**Kick-off memo: motorised XYZ positioning stage for ultra-high vacuum**

Research laboratories need to move samples and small optics inside a closed chamber. We will build a three-axis motorised stage for them, 60 a year.

**Motion**
- 50 mm of travel on each axis, 1 µm per full motor step.
- 2 kg on the table. Each axis pushes 100 N along its own travel, measured at its own carriage, with that payload aboard.
- 1 mm/s loaded, 4 mm/s unloaded.
- No more than 5 µm lost on reversal.
- The load stays put with the power off.
- Both ends of travel are reported. A drive that runs past them must do no damage.
- The level axes can be moved by hand on the bench.
- 10,000 full strokes per axis.

**Room and mass**
- Everything that moves stays within 230 x 230 mm and 280 mm above the chamber floor, loose leads aside.
- 7.5 kg at most, since one person lifts it in through a port.

**Environment**
- 10⁻⁷ Pa, after a bake at 150 °C.

**Interfaces**
- Chamber floor: four M4 threads at 119 x 32 mm.
- Sample plates: six M3 screws, in two rows 30 mm apart, at 20 mm pitch.
- The laboratory's controller stays outside. It drives stepping motors at 67 V and 1 A each, and reads each motor's temperature.
- One feedthrough has 18 pins for the motors; a second has 12 for the limit signals.

We have a general precision shop with printing, sheet work, milling, turning and grinding. Outside suppliers cover casting, moulding, gear cutting, springs, heat treatment and plating.

# The design

**What the loads and the room ask for**

1. **The lift sets the thrust.** It must push 100 N and also raise 2 kg of payload and about 0.7 kg of table and carriage: 100 + 2.7 x 9.81 = 126 N. The level axes need 100 N plus whatever takes up their play.

**Stacking three axes**

2. **Two equal slides are crossed, with a separate lift on top.** A third slide stood upright would save drawings. Its screw lies 53 mm from the middle of its guides, so 126 N would twist them with 6.7 N·m. In a purpose-made column the screw runs midway between the guides and 17 mm in front of them, which gives 2.1 N·m.

3. **On the slides the screw runs beside the guides.** A central screw would pull more squarely. But its 35 mm high bearing block would have to stand beyond the carriage's end position, making each slide at least 20 mm longer and heavier to match. I accept the side pull and keep each slide 36 mm high.

4. **A 4.5 mm spacer plate lies between the slides.** The upper base passes over the lower gear case. The plate makes that gap 5 mm; without it 0.5 mm would be left.

**One micrometre and 100 N from a small motor**

5. **M6 x 1 screw, 5:1 gears, 200-step motor.** 1 mm / (200 x 5) = 1 µm. The motor holds 70 mN·m and I count on half of that when running. At a thread friction of 0.2 the screw needs 0.79 N·mm per newton, so 35 x 5 x 0.9 / 0.79 = 200 N. Driven directly, the screw would step 5 µm and push only 44 N.

6. **Two gear layouts of module 0.4.** The lift has one pair, 21:105, lying flat under a bridge. That 42.8 mm wheel on a slide, 18 mm above the floor, would reach 3.4 mm below it. The slides therefore use 21:42 and 18:45 over a layshaft, with the motor in line with the screw. Wheels are bronze, pinions and layshafts stainless.

7. **The thread is the brake.** Its lead angle is 3.4°, so the load stays put while friction exceeds about 0.05. I expect 0.1 to 0.2 with dry film and vacuum grease.

8. **One end of the screw takes all thrust.** A stalled motor can push about 740 N at a friction of 0.1 and no loss in the gears; I take 800 N. Two angular contact bearings, 6 x 13 x 3.5, sit back to back and bear 0.42 / 0.38 = 1.1 kN along the axis. Lock nuts clamp them against a shoulder turned on the screw, so the wheel's cross pin carries torque only.

**Rolling, and coming back to the same place**

9. **Crossed roller guides, size 3.** Racks and a pinion stop each cage from creeping. The end rollers are 37 mm apart. A slide's screw twists them: 108 N, 53 mm to one side, makes 108 x 53 / 37 = 155 N between the ends of the two cages.

10. **A constant-force spring takes up the slide's play.** One leaf 16 x 0.1, coiled at 7.6 mm radius, gives 2 N at 193,000 x 0.1 / (2 x 7.6) = 1,270 MPa, in the class of 30,000 strokes. Four leaves give 8 N. On the lift, weight does this.

11. **Gear play remains,** because the screw cannot be driven backwards by the spring. Each tooth is thinned by 0.04 mm. At the slide this costs 1.4 µm in the last pair and 0.6 µm in the first.

**Ends of travel**

12. **The stops allow 52 mm, and a switch trips 0.8 mm before each.** On a slide, the nut block meets 5 mm pins in the base; on the lift, one pin runs in a slot. A pin on any axis is bent in a stall, 800 x 3.75 / 12.3 = 244 MPa, so the pins must be cold-drawn. The switches are normally closed, so a broken lead also stops the axis.

**Vacuum, bake and leads**

13. **Bodies are stainless steel 304, the plastic pieces we make PPS-GF40.** Screws with heads are drilled through and silver-plated, locating dowels have a flat, and holes that would be shut at both ends get a vent, to let trapped air out.

14. **Leads hang free, with no plug or chain.** A clamp on the lift's housing can anchor its motor's phase leads. Three motors with four phase and two thermocouple leads fill 18 pins. Six switches with two leads fill 12. The nylon ties come off before a bake.

**How the pieces are made, at 60 stages a year**

- Bases, carriages, column, housings, table and brackets: milled from solid, which needs no tooling. Bases, carriages and foot are pocketed for mass. Rail seats are ground.
- Spacer plate, bench plate and bearing retainers: laser-cut; both plates are then ground.
- Lead screws, collars, rings, slide nuts, drums and switch pieces: turned, except the switches' springs, which are coiled from wire. Spacer rings are ground to width.
- Gears: turned, then hobbed.
- Lead nuts: phosphor bronze, each lapped to its own screw.
- Bought: motors, guides, bearings, constant-force springs, contacts, dowels and screws.

**Order of assembly**

1. Put stop pins, dowels, spring drum and axle into a base.
2. Screw the inner rails to the carriage, add cages and outer rails, and lower the pack into the channel.
3. Screw down one outer rail through the carriage's access hole, set the preload, then lock the other.
4. Attach the spring.
5. Build the drive on the bench: bearings, screw, lock nuts, nut, gears, case, motor, knob. Fit it to the base's flank.
6. Add bracket, switches and striker.
7. Screw the bench plate under the first base. Prepare the second base as in step 1, bolt it through the spacer plate onto the first carriage, and repeat steps 2 to 6.
8. Build the lift on its foot, screw it to the upper carriage, and add its switches and the table.

For service, running a slide to each end in turn uncovers the bolts in its base. The gear case's screws lie under the motor, so the motor comes off first. To change a slide's spring, the axis on its carriage comes off first, as it covers the spring's screw. Then the slide's base is unbolted to reach the axle's set screw from below, the switch bracket comes off, and the axle is pushed out from that side.

**Check against the brief**

- Travel 50 mm: met, 50.4 mm between switches.
- Step 1 µm: met.
- Thrust 100 N: to be tested. The motors give 200 N against 126 N on the lift and 108 N on a slide, but the guides must also prove themselves under a slide's side pull.
- Payload 2 kg: to be tested, with the sag at the table's edge.
- 1 and 4 mm/s: to be tested; 4 mm/s means 1,200 rev/min at the motor.
- Reversal within 5 µm: to be tested with spring or weight holding the nut to one side. The gears take 2 µm on a slide. Under a push that overcomes spring or weight it is missed, as the nut's play alone is 0.01 mm or more.
- Load held without power: to be tested after a bake; the expected friction holds it.
- Ends reported: met. Survival of a stall: to be tested. If clamping did not help, a 6 mm tab on the bearing block would see 800 x 16 / 54 + 800 / 54 = 252 MPa at its screw holes, and soft 304 yields at about 210 MPa. The tab is therefore 9 mm thick and sees 800 x 14.5 / 121 + 800 / 81 = 106 MPa.
- Hand movement: met on both slides, 0.2 mm per turn of the knob.
- 10,000 strokes: the springs' class covers it; screws and gears to be tested.
- Room: met, 183 x 203 mm swept and 246 mm above the chamber's floor when raised. The model stands on its bench plate, 8 mm higher.
- Mass 7.5 kg: my budget was 5.5 kg, but the volumes add up to about 6.3 kg. To be weighed. The bench plate, another 0.9 kg, comes off before the stage is lifted in.
- Vacuum: to be tested. Bake: the plastic bears 200 °C; the whole stage is to be tested.
- Mounting holes, sample holes and feedthroughs: met, with four holes for M4 at 119 x 32 mm, two rows of three M3 threads 30 mm apart at 20 mm pitch, and 18 and 12 leads.
- Controller: met, the motors are rated 1 A, which a chopper sets from the 67 V, and each has a type K thermocouple.

One miss stays open: a push of more than about 8 N against a slide's spring, or about 26 N upward on the loaded lift, shifts the carriage by its play. The buyer has yet to say whether the 5 µm also applies under such a push; if so, each lead nut must become a preloaded pair.

Trade-offs I accept: the 100 N is thrust along a screw, not a side load on the raised table. A nut and its screw are replaced as a pair. A switch is sealed with epoxy and replaced whole.

One thing I don't accept: unbolted and on its bare base, the loaded stage would tip at about 7°, and laboratory equipment should stand 10°. It therefore has a bench plate, 130 x 110 x 8 mm, screwed to the four mounting holes until the stage goes into the chamber. With the load raised and the slides at their ends, I put the centre of mass 110 mm up and 21 mm off the middle, toward an edge that lies 55 mm out: (55 - 21) / 110 = 0.31, or about 17°.

design.py (build123d, millimetres) builds the pieces and their assembly, and ends with product, the parts list, where each made piece names the folder of its shop programs. Its other words: bodies: what moves as one, the first standing still; joins: how the copies of a body hold; joints: a tree, each at 0 in the pose drawn; flexible: thin and springy; stops: copies that meet at the end of a range; couples: gears, screws, belts and cables; followers: pushed along until they touch; springs: their two ends; cables: drawn only; order: each copy with the way it comes from, and how far; show: about six seconds of the product at work; stands: false if it is held, hung or bolted down; mounted: what a wall, door or bench holds; carries: the load of its use; yearly: how many are made in a year; spec: the ratings, loads, sizes and flows of such a product; drives: what moves each axis; tools: tool points with their payload. Part 1 of 3:

FILE: design.py
"""Motorised XYZ stage for ultra-high vacuum: two crossed slides and a lift, 50 mm of travel each, 1 um a full step."""
import math
from dataclasses import dataclass

from build123d import *


# ---------------------------------------------------------------- fasteners and holes
PITCH = {2: 0.4, 2.5: 0.45, 3: 0.5, 4: 0.7, 6: 1, 10: 1}  # M10 is fine
CLEARANCE = {2.5: 2.9, 3: 3.4, 4: 4.5}
CAP_HEAD = {2.5: (4.5, 2), 3: (5.5, 2.5), 4: (7, 3)}  # ISO 4762: head, key
BUTTON_HEAD = {2.5: (4.7, 1.35, 1.5), 3: (5.7, 1.65, 2)}  # ISO 7380: head, height, key
COUNTERBORE = {2.5: 5, 3: 6, 4: 7.5}
FLUSH = 3.2  # counterbore that hides an M3 head
LEAD_IN = 0.3
PRESS = 0.02  # a dowel's tight hole is reamed so much under size
SLIP = 0.02  # a hub's bore over its shaft, a dowel's loose hole over its size
REAM_STOCK, REAM_SHORT = 0.2, 0.5  # the drill before a reamer is so much smaller, and goes so much deeper
SCREW_VENT, PIN_FLAT = 0.8, 0.1  # screws are drilled through and pins have a flat, so that no blind hole traps air
DOWEL_VENT = 1.5  # opens a dowel's hole that is shut at both ends
WAYS = {"+X": (1, 0, 0), "-X": (-1, 0, 0), "+Y": (0, 1, 0), "-Y": (0, -1, 0), "+Z": (0, 0, 1), "-Z": (0, 0, -1)}
SIDES = (-1, 1)
ON_FLOOR = (Align.CENTER, Align.CENTER, Align.MIN)

# ---------------------------------------------------------------- travel, all axes
STROKE = 52  # from stop to stop
OVERRUN = 0.8  # the switches trip this far before the stops
STOP_D, STOP_L, STOP_OUT = 5, 12, 5  # stop pins, thrust bearings and retainers bear a stalled motor, 800 N at most
DOWEL_D, DOWEL_L, SHORT_DOWEL_L, LONG_DOWEL_L = 3, 10, 8, 16  # locating pins
PLATE_PIN_OUT, PLATE_PIN_DEEP = 2.8, 3.2  # a dowel under the foot or the table, and its blind hole
POST_PIN_OUT, POST_PIN_DEEP = 4.5, 5  # a dowel under the column or the lift's housing, and its blind hole

# ---------------------------------------------------------------- crossed roller guides, size 3
RAIL_H, RAIL_W, PAIR_W, RAIL_CUT = 8, 8.3, 18, 0.4
RAIL_L, LONG_RAIL_L = 75, 100
RAIL_PITCH, RAIL_HOLE, RAIL_GRIP = 25, 3.5, 4.9  # screws: pitch, from the back face, metal under the head
ROLLER_D, ROLLER_FIRST, ROLLER_PITCH, ROLLERS = 3, 4.5, 3.5, 10  # ROLLER_FIRST: from the cage's middle
CAGE_L, CAGE_H, CAGE_T = 43, 7, 0.5
CAGE_GEAR_D, RACK_W = 4.8, 0.7  # the cage's pinion, and the rack at the foot of each vee
END_HEAD_D, END_HEAD_H, END_SHANK, END_AT = 7, 1.5, 4, 4.8  # end screws M3; END_AT from the back face
PRELOAD_GAP = 0.3  # room behind the rail that is set
PRELOAD_L = 8

# ---------------------------------------------------------------- slide: x along the travel toward the motor, y toward the screw
BASE_L, BASE_W, BASE_H = 130, 68, 25.5
CHANNEL = 29  # half width
SEAT_Z, RELIEF = 18, 0.5
FLOOR_Z = SEAT_Z - RELIEF
SEAT_EDGE = CHANNEL - PAIR_W / 2
GUIDE_Z = SEAT_Z + RAIL_H / 2
MOUNT_X, MOUNT_Y, MOUNT_SINK = 59.5, 16, 9
STACK_X, STACK_Y, STACK_SINK = 26, 16, 4.4  # bolts from the upper base into the lower carriage
STACK_DOWEL_Y, STACK_DOWEL_OUT = -9, 10  # two dowels beside them set one slide square on the other
GROOVE_W, GROOVE_DEEP = 8, 3
WINDOW_L, WINDOW_W, WINDOW_R = 22, 23, 2.2
POCKET_DEEP, POCKET_R = 13, 4.2
BASE_POCKETS = [(0, 0, 42, 55), (42.5, -2, 23, 52), (10, 2.5, 102, 15)]  # underside: x, y, length, width
SLIDE_H = 36
CARRIAGE_L = 78
CARRIAGE_T = SLIDE_H - SEAT_Z - RAIL_H
RIB_W, RIB_H = 2 * (CHANNEL - PAIR_W), 5
WING_END, WING_Y, WING_T, WING_CUT = 12, 69, 6, 10
TOP_HOLE_X, TOP_HOLE_Y = 34.5, 30
TOP_POCKETS = [(0, 0, 56, 18, 12.5), (-21.5, -24.5, 16, 13, 7), (-18.5, 25, 22, 14, 7), (13.5, 25, 12, 14, 7)]  # x, y, length, width, depth
ACCESS_X = 3  # a hole over each outer rail passes its screws and their key
KEYWAY_DEEP, KEYWAY_PLAY = 1, 0.06  # the nut block's thrust goes into the flanks of a keyway under the wing
DRUM_X, DRUM_Z, DRUM_D, DRUM_W, DRUM_FLANGE = -45, 10.6, 20, 19, 1.2
AXLE_D, AXLE_L, AXLE_SET_Y, PUSH_OUT_D = 5, 40, 16, 2.5  # the axle is pushed out from the switch flank to change the spring
AXLE_VENT_Y, AXLE_VENT_W, AXLE_VENT_H = 1 - AXLE_L / 2, 6, 1  # a groove lets both holes under the axle breathe into the window when the base lies on the chamber's floor
# Constant-force spring: four thin leaves wound together, 2 N each. Coiled at R7.6 they work at 1270 MPa, the class of 30,000 full strokes.
STRIP_W, LEAF_T, LEAVES, COIL_D = 16, 0.1, 4, 17  # COIL_D is the drum's barrel
STRIP_T = LEAVES * LEAF_T
STRIP_L, STRIP_Z = 200, 20.3  # its whole length leaves over 1.5 turns on the drum at the far stop; STRIP_Z is its upper face
ANCHOR_X, ANCHOR_L, ANCHOR_W, ANCHOR_T, ANCHOR_HEEL, PAD_L = 33.5, 11, 7, 4.5, 2, 11
GROOVE_END = ANCHOR_X - (ANCHOR_L + STROKE + GROOVE_W) / 2  # the groove keeps its full width as far as the anchor runs
AXIS_Y, AXIS_Z = 53, 18  # the screw and the motor
BRACKET_L, BRACKET_W, BRACKET_H, BRACKET_GAP, BRACKET_FLOOR = 93, 17.5, 24.5, 60, 10
BRACKET_SCREW_X, BRACKET_SCREW_Z, BRACKET_SINK, SWITCH_Z = 40, 5, 4.5, 15.5
BRACKET_POCKET = (70, 13, 7.5)  # underside
BRACKET_VENT = 5  # a notch lets that pocket breathe through the base when it lies on the chamber's floor
STRIKER_L, STRIKER_W, STRIKER_H, STRIKER_Z, STRIKER_SCREW_X = 30, 11, 8, 31, 10
FINGER_W, FINGER_T, FINGER_L = 6, 4.6, 13.3  # the finger passes 0.9 clear of the preload screws
NUT_BLOCK_X, NUT_BLOCK_T, NUT_BLOCK_W, NUT_BLOCK_LOW = -23, 10, 33, 8
NUT_BLOCK_SCREW_Y = 12.5
NUT_D, NUT_FLANGE_D, NUT_FLANGE_W, NUT_FLANGE_T, NUT_SCREW_Y = 10, 24, 12, 5.5, 9  # flange
STOP_Z = 14.5

# ---------------------------------------------------------------- drive: z along the screw from its geared end, x outboard
SCREW_D, LEAD = 6, 1
FILM = 0.015  # dry lubricant on the thread, which is cut under size to leave room for it
DRIVE_X = 62.5  # where the geared end lies in the slide
SLIDE_SCREW_L, LIFT_SCREW_L = 124.5, 108
THREAD_FROM = 18.5
COLLAR_D, COLLAR_T, TIP_D = 16, 6, 4.5
MODULE, BACKLASH = 0.4, 0.04  # all gearing
PINION_N, LAY_WHEEL_N, LAYSHAFT_N, SLIDE_WHEEL_N, LIFT_WHEEL_N = 21, 42, 18, 45, 105
LAY_X = MODULE * (PINION_N + LAY_WHEEL_N) / 2
LIFT_CENTRES = MODULE * (PINION_N + LIFT_WHEEL_N) / 2
FACE, HUB_D, HUB_END, PIN_D, PIN_L, PIN_Z = 3, 10.5, 6.5, 2, 10, 4.75
BEARING_D, BEARING_W, RING_D = 13, 3.5, 8.2  # angular contact 718/6, back to back; RING_D is the inner ring's outside and the screw's shoulder
BEARING_Z, SPACER_T, SHOULDER_D = 8, 1, 11.5  # the two spacers are ground to suit: the retainer nips the outer rings, and the nuts, at 1.5 N m, preload the pair by 0.01
BEARING_END = BEARING_Z + 2 * BEARING_W + SPACER_T
BLOCK_Z, BLOCK_END = 5, 18
RETAINER_T, RETAINER_R, RETAINER_HOLE, RETAINER_EAR, RETAINER_SCREW = 4, 7.2, 9, 3.6, 10.5
RECESS = (15, 29, BLOCK_END - BEARING_END, 7.4)  # for the retainer: length, width, depth, corner
THRUST_T = RETAINER_T - 0.4
LOCK_D, LOCK_T, LOCK_FLATS, LOCK_NOSE = 14.5, 8, 13, 0.8
HOUSING_OUT, HOUSING_CUT = 25.5, 4  # outboard reach; corner cut
MOTOR_Z, CASE_WALL, CASE_SIDE, CAVITY_R, COLLAR_HOLE = -15, 6, 2.5, 10.2, 14
CASE_VENT_D = 1.5
CASE_SCREW_X, CASE_SCREW_Y, CASE_SINK, CASE_DOWEL = 6.5, 13.7, 5.5, 2.5
TAB_END, TAB_T, TAB_TOP, TAB_Z, TAB_SCREW_Y, TAB_DOWEL_Y = 37, 9, 1, (25, 32.5), 12, 4.5  # a stalled motor bends the tab: 106 MPa at its screw holes
BLOCK_POCKET = (17.5, 9.5, 10, 9.5)  # x, y, diameter, depth
PAD_X = BASE_W / 2 - AXIS_Y
LAY_BEARING_D, LAY_BEARING_W, LAY_JOURNAL, LAY_SEAT, LAY_RING = 7, 3, 3, 4, 4.3  # 683
LAY_RELIEF = (5, 0.3)  # clears the inner ring: diameter, depth
LAY_HUB_D, LAY_HUB_L, LAY_FLAT, LAY_FLAT_L = 10, 4.2, 0.4, 3
LAY_FLOAT = 0.2  # end float, so that the case can't clamp the layshaft's bearings
LAY_WHEEL_Z = -1.2  # its face toward the screw
CAVITY_Z = MOTOR_Z + CASE_WALL
PINION_FACE, PINION_HUB_D, PINION_HUB_L, PINION_AT = 4, 7.2, 5, 5  # PINION_AT: from the motor's face
PINION_COLLAR_D, PINION_COLLAR_T = 13, 4.6
KNOB_D, KNOB_T, KNOB_GAP = 22, 7.5, 1.5

# ---------------------------------------------------------------- vacuum stepper motor, NEMA 14: z = 0 on its face
MOTOR_W, CAP_CUT, STATOR_CUT, MOTOR_PITCH = 35, 4, 5, 26
FRONT_T, STATOR_T, REAR_T = 7, 12, 6.5
MOTOR_L = FRONT_T + STATOR_T + REAR_T
SPIGOT_D, SPIGOT_H, SHAFT_D, SHAFT_L = 22, 1.5, 5, 14.2
MOTOR_SINK, MOTOR_SINK_D, VENT_D, VENT_R, OPENING_D = 2.5, 9.4, 3, 11.5, 11
BUSH_D, BUSH_BORE, BUSH_L, BUSH_RIM = 4.6, 3.2, 2.5, (6.5, 0.8)
WASHER_T, WASHER_H, END_FLOAT = 0.15, 0.4, 0.1  # the bearings' spring washer
ROTOR_D, MOTOR_BEARING_D, MOTOR_BEARING_W, COIL_ROOM, COIL_END = 18, 13, 3, 15, 2.5
MOTOR_SQUARE = [(i * MOTOR_PITCH / 2, j * MOTOR_PITCH / 2) for i in SIDES for j in SIDES]

# ---------------------------------------------------------------- limit switch: z = 0 on its face, the plunger toward +z
SWITCH_D, SWITCH_L, SWITCH_NUT_AF, SWITCH_NUT_T = 10, 30, 14, 4.5
TIP_OUT = BRACKET_GAP / 2 - FINGER_W / 2 - STROKE / 2 + OVERRUN
STEM_D, GUIDE_D = 2, 2.1
GLUE_GAP = 0.05
CELL_D, CELL_DEEP = 7.1, 11
CAP_L, CAP_T, CAP_BORE = 6, 1, 3.7
PUSHER_D, PUSHER_Z, NECK_D, TAIL_D, TAIL_L = 3.6, -1.2, 2.3, 1.4, 2.5
SOCKET_D, SOCKET_DEEP = STEM_D + GLUE_GAP, 2  # the plunger's seat in the pusher
BRIDGE_D, BRIDGE_BORE, BRIDGE_T = 3.3, 1.5, 0.8
CONTACT_R, CONTACT_D, CONTACT_L, CONTACT_HEAD = 2.4, 0.8, 9, (2.2, 0.8)
BARREL_D, BARREL_BORE, BARREL_L, CONTACT_SEAT_D = 1.3, 0.7, 4.5, 1.4  # a contact's crimp barrel, and its seat
BRIDGE_Z = -CAP_L - CONTACT_HEAD[1]
WIRE_HOLE, WIRE_HOLE_DEEP, WIRE_THROAT = 1.6, 12, 1
SPRING_D, SPRING_WIRE, SPRING_COILS, SPRING_FREE, SPRING_FITTED = 2.2, 0.25, 9, 7, 5  # 1 N at rest, 740 MPa with the plunger flush
SPRING_Z, SPRING_POCKET = BRIDGE_Z - BRIDGE_T - SPRING_FITTED, SPRING_D + 0.1

# ---------------------------------------------------------------- lift: origin on the screw's axis, z = 0 on top of the foot
LIFT_W, LIFT_CUT = 70, 2
FRONT_Y = -LIFT_CENTRES - MOTOR_W / 2
FOOT_L, FOOT_T = 75, 5
TONGUE_W, TONGUE_Y, TONGUE_SCREW = 28, 40, (9, 35.5)
FOOT_SCREW = (TOP_HOLE_X - (CARRIAGE_L - LIFT_W) / 2, FRONT_Y + BASE_W / 2 - TOP_HOLE_Y)
VENT_W, VENT_H = 4.4, 1.2
FOOT_POCKETS = [(0, -8, 34, 52), (0, -3, 60, 18)]  # underside
FOOT_SKIN = 2.5
COLUMN_H, COLUMN_FRONT, COLUMN_BACK, COLUMN_CHANNEL = 102.5, 9, 28, 30
LIFT_SEAT_Y, COLUMN_RELIEF = 21, 1
COLUMN_SCREWS = [(32.6, 13), (15, 25)]
COLUMN_DOWEL, HOUSING_DOWEL, TABLE_DOWEL = (31, 24.5), (21.5, -30), (16.5, 4)  # each in a pair
COLUMN_POCKET_Z, COLUMN_POCKET = 39.5, (46, 48, 3.5)  # in its back
LIFT_RAIL_Y = LIFT_SEAT_Y - RAIL_H
LIFT_FACE_Y, LIFT_PLATE_W = 8.5, 41
LIFT_RIB_W = 2 * (COLUMN_CHANNEL - PAIR_W)
LIFT_LOW, TABLE_Z = 6.5, 108.5  # the carriage's ends
LIFT_DROP = 1  # how far it can sink from where it is drawn
GUSSET_W, GUSSET_H, GUSSET_Y, GUSSET_NOSE = 8, 18.5, -14, 1.5
GUSSET_VENT_L = 16  # from the top, through a dowel's hole and out of the slope
LIFT_STOP_Z, STOP_SLOT_W, STOP_SLOT_DEEP = 68, STOP_D + 0.6, 6
RIB_POCKET_Z, RIB_POCKET = 85, (19, 22, 9)
LIFT_NUT_Z, LIFT_NUT_H, LIFT_NUT_W, LIFT_NUT_FLANGE, LIFT_NUT_BOSS = 48, 15, 29, 5.5, 11
LIFT_NUT_SCREW = (9.5, 3.8)
LIFT_NUT_STOCK = 0.2  # left on its back, which is ground to suit, so that the nut lies on the screw's line
LIFT_DRIVE_Z = 0.5
BRIDGE_W, BRIDGE_TOP, LEG_W, LEG_END, BRIDGE_REAR, NOSE_W, NOSE_Y = 49, 14.5, 6, -14, -8.5, 15, 8
BRIDGE_SCREW_X, BRIDGE_SCREW_Y, CLAMP_Z = 21, (-39, -19.5), 7.7
BRIDGE_SINK = 3  # the screws' tips stay 0.5 above the carriage
JAW_L, JAW_H, JAW_T, JAW_GAP, JAW_HEEL = 14, 17, 4, 0.3, 3
JAW_GROOVE, JAW_GROOVE_DEEP, JAW_GROOVE_Z = 2.5, 0.8, 6
TABLE_L, TABLE_T, TABLE_Y, TABLE_BORE = 76, 5, -3.5, 13
TABLE_CORNER, TABLE_GRID = (30.5, 34), (20, 15)
TABLE_SCREWS = [(7.5, 15.5), (16.5, -4.5)]
TAIL_W, TAIL_Y, TAIL_SCREW = 40, 41.5, (9.5, 38)
SWITCH_BLOCK_W, SWITCH_BLOCK_T, SWITCH_BLOCK_H, SWITCH_BLOCK_Z = 38, 27.5, 14, 85.5
SLOT_W, SLOT_Y, BLOCK_SCREW_Z = 8, 34, 3.5
LIFT_SWITCH = (11.5, 47)
STEM_W, STEM_Y, LIFT_STRIKER_W, LIFT_STRIKER_END, LIFT_STRIKER_T, TOE_Z = 6, 34.5, 27, 50, 6.5, 23.5
RECESS_X = STEM_W / 2 + 1  # the striker's recess takes the thin end of the fillet under its head with it
INSIDE_R = 3.2  # what a 6 mm cutter leaves

# ---------------------------------------------------------------- the stack
SLIDE_AT = -1.5  # both carriages, from the middle of their travel
STACK_GAP, PLATE_L, PLATE_W, PLATE_WINDOW = 4.5, 66, 46, (38, 36)  # spacer plate
UPPER_X, UPPER_Y = 4, -12
BENCH_L, BENCH_W, BENCH_T = BASE_L, 110, 8  # bench plate, under the lower base until the stage goes into the chamber
LIFT_ON = ((LIFT_W - CARRIAGE_L) / 2, -BASE_W / 2 - FRONT_Y)  # the lift's origin on its carriage
CRIMP_L, TIE_D, COIL_TURNS, LEAD_OUT = 13, 7, 4, 17  # the leads' ends, their coils, and their straight start
LIGHT = 0.01  # half the play of a roller in its vee


@dataclass
class Holes:
    """Like holes that enter one face. tap: thread's depth; bore: (diameter, depth) of a counterbore; through: it comes out."""
    what: str
    face: str
    at: list
    d: float
    depth: float
    through: bool = True
    tap: float = 0
    ream: bool = False
    bore: tuple = None

    @property
    def core(self):
        return round(self.d - PITCH[self.d], 2) if self.tap else self.d


def tapped(what, face, at, size, depth, thread=None, through=None):
    return Holes(what, face, at, size, depth, thread is None if through is None else through, thread or depth)


def sunk(what, face, at, size, depth, sink=FLUSH):
    return Holes(what, face, at, CLEARANCE[size], depth, bore=(COUNTERBORE[size], sink))


def named(groups, what):
    return next(h for h in groups if h.what == what)


def drill(groups):
    """Cuts the holes in the part that is being built."""
    for h in groups:
        with Locations(*[Plane(p, z_dir=WAYS[h.face]).location for p in h.at]):
            if h.bore:
                CounterBoreHole(h.d / 2, h.bore[0] / 2, h.bore[1], h.depth)
            else:
                Hole(h.core / 2, h.depth)
            if h.tap:
                Hole(h.d / 2, h.tap)


def drill_point(h):
    """What the drill leaves beyond the end of reamed holes."""
    r = (h.d - REAM_STOCK) / 2
    with Locations(*[(Plane(p, z_dir=WAYS[h.face]).location * Pos(0, 0, -h.depth) * Rot(180, 0, 0)) for p in h.at]):
        Cylinder(r, REAM_SHORT, align=ON_FLOOR, mode=Mode.SUBTRACT)
        with Locations((0, 0, REAM_SHORT)):
            Cone(r, 0, r * math.tan(math.radians(20)), align=ON_FLOOR, mode=Mode.SUBTRACT)


def block(x, y, z, mode=Mode.ADD):
    """A box between pairs of coordinates."""
    with Locations((sum(x) / 2, sum(y) / 2, sum(z) / 2)):
        Box(abs(x[1] - x[0]), abs(y[1] - y[0]), abs(z[1] - z[0]), mode=mode)


def disc(d, z0, z1, at=(0, 0), mode=Mode.ADD):
    with Locations((*at, (z0 + z1) / 2)):
        Cylinder(d / 2, abs(z1 - z0), mode=mode)


def pocket(mouth, length, width, depth, corner=POCKET_R):
    with BuildSketch(mouth) as outline:
        RectangleRounded(length, width, corner)
    extrude(outline.sketch, -depth, mode=Mode.SUBTRACT)


def lead_in(d, z, way, at=(0, 0)):
    """The chamfer at the mouth of a bore that opens toward way (1 or -1) along z."""
    with Locations(Plane((*at, z), z_dir=(0, 0, -way)).location):
        Cone(d / 2 + LEAD_IN, d / 2, LEAD_IN, align=ON_FLOOR, mode=Mode.SUBTRACT)


def both(half):
    return (-half, half)


def mirrored(points):
    """An outline from its half on the +x side."""
    return [*points, *[(-x, y) for x, y in reversed(points)]]


def rail_holes(length):
    count = int(length // RAIL_PITCH)
    return [(k - (count - 1) / 2) * RAIL_PITCH for k in range(count)]


def corners_at(sketch, points):
    return [v for v in sketch.vertices() if any(math.dist((v.X, v.Y), p) < 0.01 for p in points)]


def tip_d(count):
    return MODULE * (count + 2)


def gear_blank(count, start, end):
    """The rim that the teeth are hobbed from, as part of an outline of (diameter, z)."""
    return [(tip_d(count), start), (tip_d(count), end)]


def cut_teeth(count, start, end):
    """Cuts the gaps of involute spur teeth of 20 degrees; the first tooth stands on +x."""
    pitch, angle = MODULE * count / 2, math.radians(20)
    base, root, out = pitch * math.cos(angle), pitch - 1.25 * MODULE, pitch + 1.25 * MODULE
    foot = max(base, root)

    def flank(r, side):
        roll = math.acos(min(base / r, 1))
        half_tooth = (math.pi * MODULE / 2 - BACKLASH) / (2 * pitch) + math.tan(angle) - angle - math.tan(roll) + roll
        turn = math.pi / count + side * (math.pi / count - half_tooth)
        return (r * math.cos(turn), r * math.sin(turn))

    with BuildSketch(mode=Mode.PRIVATE) as gap:
        with BuildLine():
            for side in SIDES:
                ThreePointArc(*[flank(r, side) for r in (foot, pitch, out)])
                if root < foot:
                    Line(flank(root, side), flank(foot, side))
            for r in (root, out):
                Line(*[flank(r, side) for side in SIDES])
        make_face()
    extrude([Pos(0, 0, start) * Rot(0, 0, 360 * k / count) * gap.face() for k in range(count)], end - start, (0, 0, 1), mode=Mode.SUBTRACT)


def turned(profile):
    """Revolves an outline of (diameter, z) about z."""
    with BuildSketch(Plane.XZ) as section:
        Polygon(*[(d / 2, z) for d, z in profile], align=None)
    revolve(section.sketch, Axis.Z)


def sleeve(outer, bore, length, edge=LEAD_IN):
    return [(bore, 0), (outer - 2 * edge, 0), (outer, edge), (outer, length - edge), (outer - 2 * edge, length), (bore, length)]


# ================================================================ slide
OUTER_Y, INNER_Y = CHANNEL - RAIL_HOLE, RIB_W / 2 + RAIL_HOLE
STOP_X = [NUT_BLOCK_X + s * (NUT_BLOCK_T + STROKE + STOP_D) / 2 for s in SIDES]
STACK_BOLTS = [(i * STACK_X, j * STACK_Y) for i in SIDES for j in SIDES]
STACK_DOWELS = [(i * STACK_X, STACK_DOWEL_Y) for i in SIDES]
BASE_HOLES = [
    sunk("mounting holes", "+Z", [(i * MOUNT_X, j * MOUNT_Y, FLOOR_Z) for i in SIDES for j in SIDES], 4, FLOOR_Z, MOUNT_SINK),
    sunk("stacking bolts", "+Z", [(*p, FLOOR_Z) for p in STACK_BOLTS], 4, FLOOR_Z, STACK_SINK),
    Holes("stacking dowels", "+Z", [(*p, FLOOR_Z) for p in STACK_DOWELS], DOWEL_D + SLIP, FLOOR_Z, ream=True),
    tapped("end rail screws", "+Z", [(i * RAIL_PITCH, j * OUTER_Y, SEAT_Z) for i in SIDES for j in SIDES], 3, SEAT_Z, 7, True),
    tapped("middle rail screws", "+Z", [(0, j * OUTER_Y, SEAT_Z) for j in SIDES], 3, SEAT_Z - POCKET_DEEP),
    tapped("preload screws", "-Y", [(x, -BASE_W / 2, GUIDE_Z) for x in rail_holes(RAIL_L)], 2.5, BASE_W / 2 - CHANNEL - PRELOAD_GAP),
    tapped("bracket screws", "-Y", [(i * BRACKET_SCREW_X, -BASE_W / 2, BRACKET_SCREW_Z) for i in SIDES], 3, 10, 8.5),
    Holes("bracket's vent", "-Y", [(0, -BASE_W / 2, BRACKET_VENT / 2)], VENT_D, (BASE_W - BASE_POCKETS[0][3]) / 2),
    Holes("drum axle", "+Y", [(DRUM_X, BASE_W / 2, DRUM_Z)], AXLE_D + SLIP, (BASE_W + AXLE_L) / 2, False, ream=True),
    Holes("way to push the axle out", "-Y", [(DRUM_X, -BASE_W / 2, DRUM_Z)], PUSH_OUT_D, (BASE_W - AXLE_L) / 2),
    Holes("stop pins", "+Y", [(x, BASE_W / 2, STOP_Z) for x in STOP_X], STOP_D - PRESS, STOP_L - STOP_OUT, False, ream=True),
    tapped("bearing block screws", "+Y", [(DRIVE_X - z, BASE_W / 2, AXIS_Z - TAB_SCREW_Y) for z in TAB_Z], 4, 10.5, 8.5),
    Holes("bearing block dowels", "+Y", [(DRIVE_X - z, BASE_W / 2, AXIS_Z - TAB_DOWEL_Y) for z in TAB_Z], DOWEL_D - PRESS, DOWEL_L / 2, False, ream=True),
    tapped("axle set screw", "-Z", [(DRUM_X, AXLE_SET_Y, AXLE_VENT_H)], 3, DRUM_Z - AXLE_VENT_H),
    Holes("axle vent", "-Z", [(DRUM_X, AXLE_VENT_Y, AXLE_VENT_H)], 2, DRUM_Z - AXLE_VENT_H),
]


def make_slide_base():
    with BuildPart() as base:
        Box(BASE_L, BASE_W, BASE_H, align=ON_FLOOR)
        block(both(BASE_L), (-CHANNEL - PRELOAD_GAP, CHANNEL), (SEAT_Z, BASE_H), Mode.SUBTRACT)
        block(both(BASE_L), both(SEAT_EDGE), (FLOOR_Z, SEAT_Z), Mode.SUBTRACT)
        with BuildSketch(Plane.XY.offset(FLOOR_Z)):  # the spring's anchor runs in this groove
            SlotCenterPoint((BASE_L / 2, 0), (GROOVE_END + GROOVE_W / 2, 0), GROOVE_W)
        extrude(amount=-GROOVE_DEEP, mode=Mode.SUBTRACT)
        pocket(Plane((DRUM_X, 0, FLOOR_Z)), WINDOW_L, WINDOW_W, FLOOR_Z, WINDOW_R)
        for x, y, length, width in BASE_POCKETS:
            pocket(Plane((x, y, POCKET_DEEP)), length, width, POCKET_DEEP)
        with BuildSketch():
            SlotCenterPoint((DRUM_X, 0), (DRUM_X, AXLE_VENT_Y), AXLE_VENT_W)
        extrude(amount=AXLE_VENT_H, mode=Mode.SUBTRACT)
        drill(BASE_HOLES)
        for what in ("drum axle", "stop pins"):
            drill_point(named(BASE_HOLES, what))
    return base.part


CARRIAGE_Z = SEAT_Z + RAIL_H  # the carriage's origin lies on its rail seats
PAD_Z = STRIP_Z - CARRIAGE_Z
FOOT_SCREWS = [(i * x, y) for x, y in (FOOT_SCREW, TONGUE_SCREW) for i in SIDES]
ANCHOR_SINK = CARRIAGE_T - PAD_Z + STRIP_T + ANCHOR_T - 16  # for a screw 16 long
KEYWAY = (NUT_BLOCK_T + KEYWAY_PLAY, BASE_W / 2 + 0.3, WING_Y + 2 * WINDOW_R)  # width, from y, to y


def on_carriage(x, y):
    """Where a point of the upper base lies on the lower carriage."""
    return (-UPPER_Y - SLIDE_AT - y, UPPER_X + x)


CARRIAGE_DOWELS = [on_carriage(*p) for p in STACK_DOWELS]
CARRIAGE_HOLES = [
    tapped("rail screws", "-Z", [(x, j * INNER_Y, 0) for x in rail_holes(RAIL_L) for j in SIDES], 3, CARRIAGE_T),
    tapped("corner holes", "+Z", [(i * TOP_HOLE_X, j * TOP_HOLE_Y, CARRIAGE_T) for i in SIDES for j in SIDES] + [(LIFT_ON[0] + FOOT_SCREW[0], -TOP_HOLE_Y, CARRIAGE_T)], 3, CARRIAGE_T - RELIEF),
    tapped("foot screws in the wing", "+Z", [(LIFT_ON[0] + x, LIFT_ON[1] + y, CARRIAGE_T) for x, y in FOOT_SCREWS[2:]], 3, WING_T),
    tapped("stacking bolts", "+Z", [(*on_carriage(*p), CARRIAGE_T) for p in STACK_BOLTS], 4, CARRIAGE_T - RELIEF),
    Holes("dowels for the next axis", "-Z", [(*p, RELIEF) for p in CARRIAGE_DOWELS], DOWEL_D - PRESS, CARRIAGE_T - RELIEF, ream=True),
    Holes("access to the outer rails' screws", "+Z", [(ACCESS_X, j * OUTER_Y, CARRIAGE_T) for j in SIDES], COUNTERBORE[3], CARRIAGE_T - RELIEF),
    sunk("nut block screws", "+Z", [(NUT_BLOCK_X, AXIS_Y + j * NUT_BLOCK_SCREW_Y, CARRIAGE_T) for j in SIDES], 3, WING_T - KEYWAY_DEEP),
    sunk("spring screw", "+Z", [(ANCHOR_X, 0, CARRIAGE_T)], 3, CARRIAGE_T - PAD_Z, ANCHOR_SINK),
    tapped("striker screws", "-Y", [(i * STRIKER_SCREW_X, -BASE_W / 2, STRIKER_Z - CARRIAGE_Z) for i in SIDES], 3, 11, 9.5),
]


def make_slide_carriage():
    half, side = CARRIAGE_L / 2, BASE_W / 2
    with BuildPart() as carriage:
        with BuildSketch() as plan:
            Polygon((-half, -side), (half, -side), (half, side), (WING_END, side), (WING_END, WING_Y - WING_CUT), (WING_END - WING_CUT, WING_Y),
                    (WING_CUT - half, WING_Y), (-half, WING_Y - WING_CUT), align=None)
            fillet(corners_at(plan, [(WING_END, side)]), 2 * INSIDE_R)
        extrude(amount=CARRIAGE_T)
        block(both(half), (side, WING_Y), (0, CARRIAGE_T - WING_T), Mode.SUBTRACT)
        for j in SIDES:
            block(both(half), (j * SEAT_EDGE, j * side), (0, RELIEF), Mode.SUBTRACT)
        block(both(half), both(RIB_W / 2), (-RIB_H, 0))
        block((half - PAD_L, half), both(RIB_W / 2), (PAD_Z, -RIB_H))
        width, start, end = KEYWAY
        pocket(Plane((NUT_BLOCK_X, (start + end) / 2, CARRIAGE_T - WING_T + KEYWAY_DEEP)), width, end - start, KEYWAY_DEEP, WINDOW_R)
        for x, y, length, width, depth in TOP_POCKETS:
            pocket(Plane((x, y, CARRIAGE_T)), length, width, depth)
        drill(CARRIAGE_HOLES)
    return carriage.part


PLATE_HOLES = [Holes("stacking bolts", "+Z", [(*p, STACK_GAP) for p in STACK_BOLTS if p[1] > 0], CLEARANCE[4], STACK_GAP)]


def make_spacer_plate():
    with BuildPart() as plate:
        with BuildSketch():
            RectangleRounded(PLATE_L, PLATE_W, POCKET_R)
            RectangleRounded(*PLATE_WINDOW, POCKET_R, mode=Mode.SUBTRACT)
            for x, y in STACK_DOWELS:  # a slot passes a dowel and the bolt beside it
                SlotCenterPoint((x, (y - STACK_Y) / 2), (x, y), CLEARANCE[4], mode=Mode.SUBTRACT)
        extrude(amount=STACK_GAP)
        drill(PLATE_HOLES)
    return plate.part


BENCH_HOLES = [tapped("stage screws", "+Z", [(i * MOUNT_X, j * MOUNT_Y, 0) for i in SIDES for j in SIDES], 4, BENCH_T)]


def make_bench_plate():
    """Its top lies where the chamber's floor will be."""
    with BuildPart() as plate:
        with BuildSketch():
            RectangleRounded(BENCH_L, BENCH_W, POCKET_R)
        extrude(amount=-BENCH_T)
        drill(BENCH_HOLES)
    return plate.part


BRACKET_POST = (BRACKET_L - BRACKET_GAP) / 2
BRACKET_HOLES = [
    sunk("fixing screws", "-Y", [(i * BRACKET_SCREW_X, -BRACKET_W, BRACKET_SCREW_Z) for i in SIDES], 3, BRACKET_W, BRACKET_SINK),
    tapped("switch", "+X", [(BRACKET_L / 2, -BRACKET_W / 2, SWITCH_Z)], SWITCH_D, BRACKET_POST),
    tapped("switch", "-X", [(-BRACKET_L / 2, -BRACKET_W / 2, SWITCH_Z)], SWITCH_D, BRACKET_POST),
]


def make_switch_bracket():
    with BuildPart() as bracket:
        block(both(BRACKET_L / 2), (-BRACKET_W, 0), (0, BRACKET_H))
        block(both(BRACKET_GAP / 2), (-BRACKET_W, 0), (BRACKET_FLOOR, BRACKET_H), Mode.SUBTRACT)
        pocket(Plane((0, -BRACKET_W / 2, BRACKET_POCKET[2])), *BRACKET_POCKET)
        block(both(BRACKET_VENT / 2), (-BRACKET_W / 2, 0), (0, BRACKET_VENT), Mode.SUBTRACT)
        drill(BRACKET_HOLES)
    return bracket.part


STRIKER_HOLES = [sunk("fixing screws", "-Y", [(i * STRIKER_SCREW_X, -STRIKER_W, 0) for i in SIDES], 3, STRIKER_W)]


def make_slide_striker():
    with BuildPart() as striker:
        block(both(STRIKER_L / 2), (-STRIKER_W, 0), both(STRIKER_H / 2))
        with BuildSketch(Plane.XZ.offset(STRIKER_W)) as tee:
            Rectangle(STRIKER_L, STRIKER_H)
            Rectangle(FINGER_W, STRIKER_H / 2 + FINGER_L, align=(Align.CENTER, Align.MAX))
            fillet(corners_at(tee, [(i * FINGER_W / 2, -STRIKER_H / 2) for i in SIDES]), INSIDE_R / 2)
        extrude(amount=-FINGER_T)
        drill(STRIKER_HOLES)
    return striker.part


NUT_BLOCK_TOP = SLIDE_H - WING_T + KEYWAY_DEEP - AXIS_Z
NUT_BLOCK_HOLES = [
    Holes("nut seat", "-X", [(-NUT_BLOCK_T / 2, 0, 0)], NUT_D + 0.4, NUT_BLOCK_T),  # the nut finds the screw's line before it is tightened
    sunk("nut screws", "-X", [(-NUT_BLOCK_T / 2, j * NUT_SCREW_Y, 0) for j in SIDES], 3, NUT_BLOCK_T),
    tapped("wing screws", "+Z", [(0, j * NUT_BLOCK_SCREW_Y, NUT_BLOCK_TOP) for j in SIDES], 3, 8.5, 7),
]


def make_nut_block():
    with BuildPart() as nut_block:
        block(both(NUT_BLOCK_T / 2), both(NUT_BLOCK_W / 2), (-NUT_BLOCK_LOW, NUT_BLOCK_TOP))
        drill(NUT_BLOCK_HOLES)
    return nut_block.part


SLIDE_NUT = [(SCREW_D, -NUT_FLANGE_T), (NUT_FLANGE_D, -NUT_FLANGE_T), (NUT_FLANGE_D, 0), (NUT_D, 0), (NUT_D, NUT_BLOCK_T - LEAD_IN),
             (NUT_D - 2 * LEAD_IN, NUT_BLOCK_T), (SCREW_D, NUT_BLOCK_T)]
SLIDE_NUT_HOLES = [tapped("flange screws", "-Z", [(i * NUT_SCREW_Y, 0, -NUT_FLANGE_T) for i in SIDES], 3, NUT_FLANGE_T)]


def make_slide_nut():
    with BuildPart() as nut:
        turned(SLIDE_NUT)
        for j in SIDES:
            block(both(NUT_FLANGE_D), (j * NUT_FLANGE_W / 2, j * NUT_FLANGE_D), (-NUT_FLANGE_T, 0), Mode.SUBTRACT)
        drill(SLIDE_NUT_HOLES)
    return nut.part


DRUM_HUB = WINDOW_W / 2 - 0.2
DRUM_HALF = [(8, DRUM_HUB), (8, DRUM_W / 2), (DRUM_D, DRUM_W / 2), (DRUM_D, DRUM_W / 2 - DRUM_FLANGE), (COIL_D, DRUM_W / 2 - DRUM_FLANGE)]
DRUM_BORE = AXLE_D + 0.05
DRUM = [(DRUM_BORE, DRUM_HUB), *DRUM_HALF, *[(d, -z) for d, z in reversed(DRUM_HALF)], (DRUM_BORE, -DRUM_HUB)]


def make_spring_drum():
    with BuildPart() as drum:
        turned(DRUM)
    return drum.part


ANCHOR_HOLES = [tapped("spring screw", "+Z", [(0, 0, 0)], 3, ANCHOR_T)]


def make_spring_anchor():
    with BuildPart() as anchor:
        block(both(ANCHOR_L / 2), both(ANCHOR_W / 2), (-ANCHOR_T, 0))
        block((ANCHOR_L / 2 - ANCHOR_HEEL, ANCHOR_L / 2), both(ANCHOR_W / 2), (0, STRIP_T))  # its heel stands on the carriage, behind the leaves' ends
        drill(ANCHOR_HOLES)
    return anchor.part


STRIP_TOP, STRIP_REACH = STRIP_Z - DRUM_Z, ANCHOR_X + SLIDE_AT - DRUM_X


def make_spring_coil():
    """The full turns of the constant-force spring that lie on the drum."""
    with BuildPart() as coil:
        Cylinder(STRIP_TOP - STRIP_T, STRIP_W)
        Hole(COIL_D / 2)
    return coil.part


def make_spring_strip():
    """Its free length, drawn out along +x to the anchor."""
    with BuildPart() as strip:
        block((0, STRIP_REACH + ANCHOR_L / 2 - ANCHOR_HEEL - 0.1), (STRIP_TOP - STRIP_T, STRIP_TOP), both(STRIP_W / 2))
        drill([Holes("eye", "+Y", [(STRIP_REACH, STRIP_TOP, 0)], CLEARANCE[3], STRIP_T)])
    return strip.part


# ================================================================ drive
HALF = MOTOR_W / 2
HOUSING = [(HOUSING_CUT - HALF, -HALF), (HOUSING_OUT - HOUSING_CUT, -HALF), (HOUSING_OUT, HOUSING_CUT - HALF), (HOUSING_OUT, HALF - HOUSING_CUT),
           (HOUSING_OUT - HOUSING_CUT, HALF), (HOUSING_CUT - HALF, HALF), (-HALF, HALF - HOUSING_CUT), (-HALF, HOUSING_CUT - HALF)]
CASE_SCREWS = [(i * CASE_SCREW_X, i * CASE_SCREW_Y) for i in SIDES]
CASE_DOWELS = [(i * CASE_SCREW_X, -i * CASE_SCREW_Y) for i in SIDES]
CASE_L = BLOCK_Z - MOTOR_Z
BLOCK_HOLES = [
    Holes("shoulder", "+Z", [(0, 0, BEARING_END)], SHOULDER_D, BEARING_END - BLOCK_Z),
    tapped("retainer screws", "+Z", [(0, j * RETAINER_SCREW, BEARING_END) for j in SIDES], 3, BEARING_END - BLOCK_Z, 7, True),
    tapped("case screws", "-Z", [(*p, BLOCK_Z) for p in CASE_SCREWS], 2.5, BLOCK_END - BLOCK_Z, 7, True),
    Holes("case dowels", "-Z", [(*p, BLOCK_Z) for p in CASE_DOWELS], CASE_DOWEL - PRESS, BLOCK_END - BLOCK_Z, ream=True),
    Holes("layshaft vent", "-Z", [(LAY_X, 0, BLOCK_Z)], LAY_RELIEF[0], BLOCK_END - BLOCK_Z),
    Holes("lightening holes", "-Z", [(BLOCK_POCKET[0], j * BLOCK_POCKET[1], BLOCK_Z) for j in SIDES], *BLOCK_POCKET[2:], False),
    Holes("base screws", "-X", [(PAD_X, TAB_SCREW_Y, z) for z in TAB_Z], CLEARANCE[4], TAB_T),
    Holes("base dowels", "-X", [(PAD_X, TAB_DOWEL_Y, z) for z in TAB_Z], DOWEL_D + SLIP, TAB_T, ream=True),
]


def make_bearing_block():
    with BuildPart() as bearing_block:
        with BuildSketch(Plane.XY.offset(BLOCK_Z)):
            Polygon(*HOUSING, align=None)
        extrude(amount=BLOCK_END - BLOCK_Z)
        block((PAD_X, PAD_X + TAB_T), (TAB_TOP, HALF), (BLOCK_Z, TAB_END))
        pocket(Plane.XY.offset(BLOCK_END), *RECESS)
        disc(BEARING_D, BEARING_Z, BEARING_END, mode=Mode.SUBTRACT)
        lead_in(BEARING_D, BEARING_END, 1)
        disc(LAY_BEARING_D, BLOCK_Z, BLOCK_Z + LAY_BEARING_W, (LAY_X, 0), Mode.SUBTRACT)
        lead_in(LAY_BEARING_D, BLOCK_Z, -1, (LAY_X, 0))
        drill(BLOCK_HOLES)
    return bearing_block.part


SPIGOT_SEAT, CASE_SEAT = (SPIGOT_D + 0.04, SPIGOT_H + 0.2), LAY_BEARING_W + LAY_FLOAT
CASE_HOLES = [
    Holes("way for the pinion", "-Z", [(0, 0, MOTOR_Z)], COLLAR_HOLE, CASE_WALL),
    tapped("motor screws", "-Z", [(*p, MOTOR_Z) for p in MOTOR_SQUARE], 3, CASE_L, 8.5, True),
    sunk("case screws", "-Z", [(*p, MOTOR_Z) for p in CASE_SCREWS], 2.5, CASE_L, CASE_SINK),
    Holes("dowels", "+Z", [(*p, BLOCK_Z) for p in CASE_DOWELS], CASE_DOWEL + SLIP, CASE_L, ream=True),
    Holes("vent", "-Y", [(LAY_X, -HALF, 0)], CASE_VENT_D, HALF - CAVITY_R + 0.5),
]


def make_gear_case():
    with BuildPart() as case:
        with BuildSketch(Plane.XY.offset(MOTOR_Z)):
            Polygon(*HOUSING, align=None)
        extrude(amount=CASE_L)
        pocket(Plane(((HOUSING_OUT - HALF) / 2, 0, BLOCK_Z)), HOUSING_OUT + HALF - 2 * CASE_SIDE, 2 * CAVITY_R, BLOCK_Z - CAVITY_Z)
        disc(SPIGOT_SEAT[0], MOTOR_Z, MOTOR_Z + SPIGOT_SEAT[1], mode=Mode.SUBTRACT)
        lead_in(SPIGOT_SEAT[0], MOTOR_Z, -1)
        disc(LAY_BEARING_D, CAVITY_Z - CASE_SEAT, CAVITY_Z, (LAY_X, 0), Mode.SUBTRACT)
        disc(LAY_RELIEF[0], CAVITY_Z - CASE_SEAT - LAY_RELIEF[1], CAVITY_Z, (LAY_X, 0), Mode.SUBTRACT)
        drill(CASE_HOLES)
    return case.part


RETAINER_HOLES = [Holes("screw's way", "+Z", [(0, 0, RETAINER_T)], RETAINER_HOLE, RETAINER_T),
                  Holes("fixing screws", "+Z", [(i * RETAINER_SCREW, 0, RETAINER_T) for i in SIDES], CLEARANCE[3], RETAINER_T)]


def make_bearing_retainer():
    lean = math.asin((RETAINER_R - RETAINER_EAR) / RETAINER_SCREW)
    waist = (RETAINER_R * math.sin(lean), RETAINER_R * math.cos(lean))
    ear = (RETAINER_SCREW + RETAINER_EAR * math.sin(lean), RETAINER_EAR * math.cos(lean))
    with BuildPart() as retainer:
        with BuildSketch():
            Polygon(*mirrored([(waist[0], -waist[1]), (ear[0], -ear[1]), ear, waist]), align=None)
            Circle(RETAINER_R)
            with Locations(*[(i * RETAINER_SCREW, 0) for i in SIDES]):
                Circle(RETAINER_EAR)
        extrude(amount=RETAINER_T)
        drill(RETAINER_HOLES)
    return retainer.part


BEARING_SPACER = sleeve(BEARING_D - 0.1, SHOULDER_D - 0.5, SPACER_T, 0.1)
INNER_SPACER = sleeve(RING_D, SCREW_D + 0.1, SPACER_T, 0.1)
THRUST_RING = sleeve(RING_D, SCREW_D + 0.1, THRUST_T, 0.1)
LOCK_NUT = [(SCREW_D, 0), (RING_D, 0), (RING_D, LOCK_NOSE), (LOCK_D, LOCK_NOSE), (LOCK_D, LOCK_T - LEAD_IN), (LOCK_D - 2 * LEAD_IN, LOCK_T), (SCREW_D, LOCK_T)]


def make_bearing_spacer():
    with BuildPart() as spacer:
        turned(BEARING_SPACER)
    return spacer.part


def make_inner_spacer():
    """Between the inner rings: the lock nuts clamp through it, not through the balls."""
    with BuildPart() as spacer:
        turned(INNER_SPACER)
    return spacer.part


def make_thrust_ring():
    with BuildPart() as ring:
        turned(THRUST_RING)
    return ring.part


def make_lock_nut():
    with BuildPart() as nut:
        turned(LOCK_NUT)
        for j in SIDES:
            block(both(LOCK_D), (j * LOCK_FLATS / 2, j * LOCK_D), (0, LOCK_T), Mode.SUBTRACT)
    return nut.part


CHAMFER = 0.6  # at a thread's start
SCREW_PIN = [Holes("cross pin", "+X", [(SCREW_D / 2, 0, PIN_Z)], PIN_D, SCREW_D)]
# The lock nuts clamp the bearings against the screw's own shoulder; the wheel lies behind it, and its pin carries torque only.
SCREW_END = [(0, 0), (SCREW_D - 2 * LEAD_IN, 0), (SCREW_D, LEAD_IN), (SCREW_D, HUB_END), (RING_D, HUB_END), (RING_D, BEARING_Z), (SCREW_D, BEARING_Z)]
SLIDE_SCREW = [*SCREW_END, (SCREW_D, SLIDE_SCREW_L - COLLAR_T - (SCREW_D - TIP_D) / 2), (TIP_D, SLIDE_SCREW_L - COLLAR_T),
               (TIP_D, SLIDE_SCREW_L - LEAD_IN), (TIP_D - 2 * LEAD_IN, SLIDE_SCREW_L), (0, SLIDE_SCREW_L)]
LIFT_SCREW = [*SCREW_END, (SCREW_D, LIFT_SCREW_L - CHAMFER), (SCREW_D - 2 * CHAMFER, LIFT_SCREW_L), (0, LIFT_SCREW_L)]


def make_slide_screw():
    with BuildPart() as screw:
        turned(SLIDE_SCREW)
        drill(SCREW_PIN)
    return screw.part


def make_lift_screw():
    with BuildPart() as screw:
        turned(LIFT_SCREW)
        drill(SCREW_PIN)
    return screw.part


END_COLLAR = sleeve(COLLAR_D, TIP_D + SLIP, COLLAR_T)
END_COLLAR_HOLES = [tapped("set screw", "+X", [(COLLAR_D / 2, 0, COLLAR_T / 2)], 3, COLLAR_D / 2)]
KNOB = sleeve(KNOB_D, SHAFT_D + SLIP, KNOB_T, 0.5)
KNOB_HOLES = [tapped("set screw", "+X", [(KNOB_D / 2, 0, KNOB_T / 2)], 3, KNOB_D / 2)]
PINION_COLLAR = sleeve(PINION_COLLAR_D, PINION_HUB_D + SLIP, PINION_COLLAR_T, 0.2)
PINION_COLLAR_HOLES = [tapped("set screw", "+Y", [(0, PINION_COLLAR_D / 2, PINION_COLLAR_T / 2)], 2.5, PINION_COLLAR_D / 2)]


def make_end_collar():
    with BuildPart() as collar:
        turned(END_COLLAR)
        drill(END_COLLAR_HOLES)
    return collar.part


def make_knob():
    with BuildPart() as knob:  # its rim is knurled
        turned(KNOB)
        drill(KNOB_HOLES)
    return knob.part


def make_pinion_collar():
    with BuildPart() as collar:
        turned(PINION_COLLAR)
        drill(PINION_COLLAR_HOLES)
    return collar.part


PINION_TEETH = (PINION_N, PINION_HUB_L, PINION_HUB_L + PINION_FACE)
PINION = [(SHAFT_D + SLIP, 0), (PINION_HUB_D - 0.4, 0), (PINION_HUB_D, 0.2), (PINION_HUB_D, PINION_HUB_L), *gear_blank(*PINION_TEETH), (SHAFT_D + SLIP, PINION_HUB_L + PINION_FACE)]
PINION_HOLES = [Holes("way for the set screw", "+Y", [(0, PINION_HUB_D / 2, PINION_HUB_L / 2)], 2.6, PINION_HUB_D / 2)]


def make_pinion():
    with BuildPart() as pinion:
        turned(PINION)
        cut_teeth(*PINION_TEETH)
        drill(PINION_HOLES)
    return pinion.part


LAY_SET_Z, LAY_START, LAY_END = LAY_WHEEL_Z - FACE - LAY_HUB_L / 2, CAVITY_Z - LAY_BEARING_W, BLOCK_Z + LAY_BEARING_W
LAYSHAFT_TEETH = (LAYSHAFT_N, LAY_WHEEL_Z, BLOCK_Z - 1)

LAYSHAFT = [(0, LAY_START), (LAY_JOURNAL - 0.4, LAY_START), (LAY_JOURNAL, LAY_START + 0.2), (LAY_JOURNAL, CAVITY_Z), (LAY_SEAT, CAVITY_Z), (LAY_SEAT, LAY_WHEEL_Z), *gear_blank(*LAYSHAFT_TEETH),
            (LAY_SEAT, LAYSHAFT_TEETH[2]), (LAY_SEAT, BLOCK_Z), (LAY_JOURNAL, BLOCK_Z), (LAY_JOURNAL, LAY_END - 0.2), (LAY_JOURNAL - 0.4, LAY_END), (0, LAY_END)]


def make_layshaft():
    with BuildPart() as shaft:
        turned(LAYSHAFT)
        cut_teeth(*LAYSHAFT_TEETH)
        block((LAY_SEAT / 2 - LAY_FLAT, LAY_SEAT), both(LAY_SEAT), (LAY_SET_Z - LAY_FLAT_L / 2, LAY_SET_Z + LAY_FLAT_L / 2), Mode.SUBTRACT)
    return shaft.part


LAY_WHEEL_TEETH = (LAY_WHEEL_N, LAY_HUB_L, LAY_HUB_L + FACE)
LAY_WHEEL = [(LAY_SEAT + SLIP, 0), (LAY_HUB_D - 0.4, 0), (LAY_HUB_D, 0.2), (LAY_HUB_D, LAY_HUB_L), *gear_blank(*LAY_WHEEL_TEETH), (LAY_SEAT + SLIP, LAY_HUB_L + FACE)]
LAY_WHEEL_HOLES = [tapped("set screw", "+X", [(LAY_HUB_D / 2, 0, LAY_HUB_L / 2)], 2.5, LAY_HUB_D / 2)]


def make_lay_wheel():
    with BuildPart() as wheel:
        turned(LAY_WHEEL)
        cut_teeth(*LAY_WHEEL_TEETH)
        drill(LAY_WHEEL_HOLES)
    return wheel.part


WHEEL_PIN = [Holes("cross pin", "+X", [(HUB_D / 2, 0, PIN_Z)], PIN_D, HUB_D)]


def screw_wheel(count):
    """The hub stops on the back of the screw's shoulder."""
    return [(SCREW_D + SLIP, 0), *gear_blank(count, 0, FACE), (HUB_D, FACE), (HUB_D, HUB_END - 0.1), (HUB_D - 0.2, HUB_END), (SCREW_D + SLIP, HUB_END)]


def make_slide_wheel():
    with BuildPart() as wheel:
        turned(screw_wheel(SLIDE_WHEEL_N))
        cut_teeth(SLIDE_WHEEL_N, 0, FACE)
        drill(WHEEL_PIN)
    return wheel.part


def make_lift_wheel():
    with BuildPart() as wheel:
        turned(screw_wheel(LIFT_WHEEL_N))
        cut_teeth(LIFT_WHEEL_N, 0, FACE)
        drill(WHEEL_PIN)
    return wheel.part


# ================================================================ lift
COLUMN_BOLTS = [(i * x, y) for x, y in COLUMN_SCREWS for i in SIDES]
BRIDGE_SCREWS = [(i * BRIDGE_SCREW_X, y) for y in BRIDGE_SCREW_Y for i in SIDES]
COLUMN_DOWELS, HOUSING_DOWELS, TABLE_DOWELS = (mirrored([p]) for p in (COLUMN_DOWEL, HOUSING_DOWEL, TABLE_DOWEL))
FOOT_HOLES = [
    Holes("carriage dowels", "-Z", [(x - LIFT_ON[0], y - LIFT_ON[1], -FOOT_T) for x, y in CARRIAGE_DOWELS], DOWEL_D + SLIP, PLATE_PIN_DEEP, False, ream=True),
    Holes("column and housing dowels", "+Z", [(*p, 0) for p in COLUMN_DOWELS + HOUSING_DOWELS], DOWEL_D - PRESS, FOOT_T, ream=True),
    sunk("carriage screws", "+Z", [(*p, 0) for p in FOOT_SCREWS], 3, FOOT_T, 3),
    Holes("room for the motor's shaft", "+Z", [(0, -LIFT_CENTRES, 0)], COLLAR_HOLE, FOOT_T),
    tapped("housing screws", "+Z", [(*p, 0) for p in BRIDGE_SCREWS], 3, FOOT_T),
    Holes("column wall screws", "+Z", [(*p, 0) for p in COLUMN_BOLTS[:2]], CLEARANCE[3], FOOT_T),
    sunk("column back screws", "-Z", [(*p, -FOOT_T) for p in COLUMN_BOLTS[2:]], 3, FOOT_T),
]


def make_foot():
    half, rear = LIFT_W / 2, FRONT_Y + FOOT_L
    with BuildPart() as foot:
        with BuildSketch() as plan:
            Polygon(*mirrored([(half, FRONT_Y), (half, rear), (TONGUE_W / 2, rear), (TONGUE_W / 2, TONGUE_Y)]), align=None)
            chamfer(corners_at(plan, mirrored([(half, FRONT_Y), (TONGUE_W / 2, TONGUE_Y)])), LIFT_CUT)
            fillet(corners_at(plan, mirrored([(TONGUE_W / 2, rear)])), INSIDE_R)
        extrude(amount=-FOOT_T)
        with BuildSketch(Plane.XY.offset(-FOOT_T)):  # the wall screws' heads lie in notches
            for x, y in COLUMN_BOLTS[:2]:
                SlotCenterPoint((x * 1.1, y), (x, y), COUNTERBORE[3])
        extrude(amount=FLUSH, mode=Mode.SUBTRACT)
        with BuildSketch(Plane.XY.offset(-FOOT_T)):  # vents under the housing's screws
            for i in SIDES:
                SlotCenterPoint((i * BRIDGE_SCREW_X, FRONT_Y), (i * BRIDGE_SCREW_X, FOOT_POCKETS[1][1]), VENT_W)
        extrude(amount=VENT_H, mode=Mode.SUBTRACT)
        for x, y, length, width in FOOT_POCKETS:
            pocket(Plane((x, y, -FOOT_SKIN)), length, width, FOOT_T - FOOT_SKIN)
        drill(FOOT_HOLES)
    return foot.part


OUTER_RAIL_Z, INNER_RAIL_Z = COLUMN_H - RAIL_L / 2, LIFT_LOW + LONG_RAIL_L / 2
LIFT_GUIDE_Y = LIFT_SEAT_Y - RAIL_H / 2
COLUMN_FLOOR = LIFT_SEAT_Y + COLUMN_RELIEF
COLUMN_VENT_Z = 11
COLUMN_HOLES = [
    tapped("rail screws", "-Y", [(i * (COLUMN_CHANNEL - RAIL_HOLE), LIFT_SEAT_Y, OUTER_RAIL_Z + z) for i in SIDES for z in rail_holes(RAIL_L)], 3, COLUMN_BACK - LIFT_SEAT_Y),
    tapped("switch block screws", "-Y", [(0, COLUMN_FLOOR, SWITCH_BLOCK_Z + k * BLOCK_SCREW_Z) for k in SIDES], 3, COLUMN_BACK - COLUMN_FLOOR),
    Holes("stop pin", "-Y", [(0, COLUMN_FLOOR, LIFT_STOP_Z)], STOP_D - PRESS, COLUMN_BACK - COLUMN_FLOOR, ream=True),
    Holes("vents", "+Y", [(x, COLUMN_BACK, COLUMN_VENT_Z) for x, _ in COLUMN_BOLTS[2:]], 1.5, 3),
    Holes("dowel vents", "+Y", [(x, COLUMN_BACK, POST_PIN_OUT) for x, _ in COLUMN_DOWELS], DOWEL_VENT, COLUMN_BACK - COLUMN_DOWEL[1]),
    tapped("preload screws", "-X", [(-LIFT_W / 2, LIFT_GUIDE_Y, OUTER_RAIL_Z + z) for z in rail_holes(RAIL_L)], 2.5, LIFT_W / 2 - COLUMN_CHANNEL - PRELOAD_GAP),
    Holes("vent", "-X", [(-LIFT_W / 2, COLUMN_SCREWS[0][1], COLUMN_VENT_Z)], 1.5, 2.4),
    Holes("vent", "+X", [(LIFT_W / 2, COLUMN_SCREWS[0][1], COLUMN_VENT_Z)], 1.5, 2.4),
    tapped("foot screws", "-Z", [(*p, 0) for p in COLUMN_BOLTS], 3, COLUMN_VENT_Z + 1, 8),
    Holes("foot dowels", "-Z", [(*p, 0) for p in COLUMN_DOWELS], DOWEL_D + SLIP, POST_PIN_DEEP, False, ream=True),
]


def make_column():
    with BuildPart() as column:
        block(both(LIFT_W / 2), (COLUMN_FRONT, COLUMN_BACK), (0, COLUMN_H))
        block((-COLUMN_CHANNEL - PRELOAD_GAP, COLUMN_CHANNEL), (COLUMN_FRONT, LIFT_SEAT_Y), (0, COLUMN_H), Mode.SUBTRACT)
        block(both(COLUMN_CHANNEL - PAIR_W / 2), (LIFT_SEAT_Y, COLUMN_FLOOR), (0, COLUMN_H), Mode.SUBTRACT)
        pocket(Plane((0, COLUMN_BACK, COLUMN_POCKET_Z), (1, 0, 0), (0, 1, 0)), *COLUMN_POCKET)
        drill(COLUMN_HOLES)
        drill_point(named(COLUMN_HOLES, "foot dowels"))
    return column.part


LIFT_RIB_Y = LIFT_SEAT_Y - RELIEF
LIFT_NUT_SCREWS = [(i * LIFT_NUT_SCREW[0], k * LIFT_NUT_SCREW[1]) for i in SIDES for k in SIDES]
TABLE_BOLTS = [(i * x, y) for x, y in TABLE_SCREWS for i in SIDES]
INNER_X = LIFT_RIB_W / 2 + RAIL_HOLE
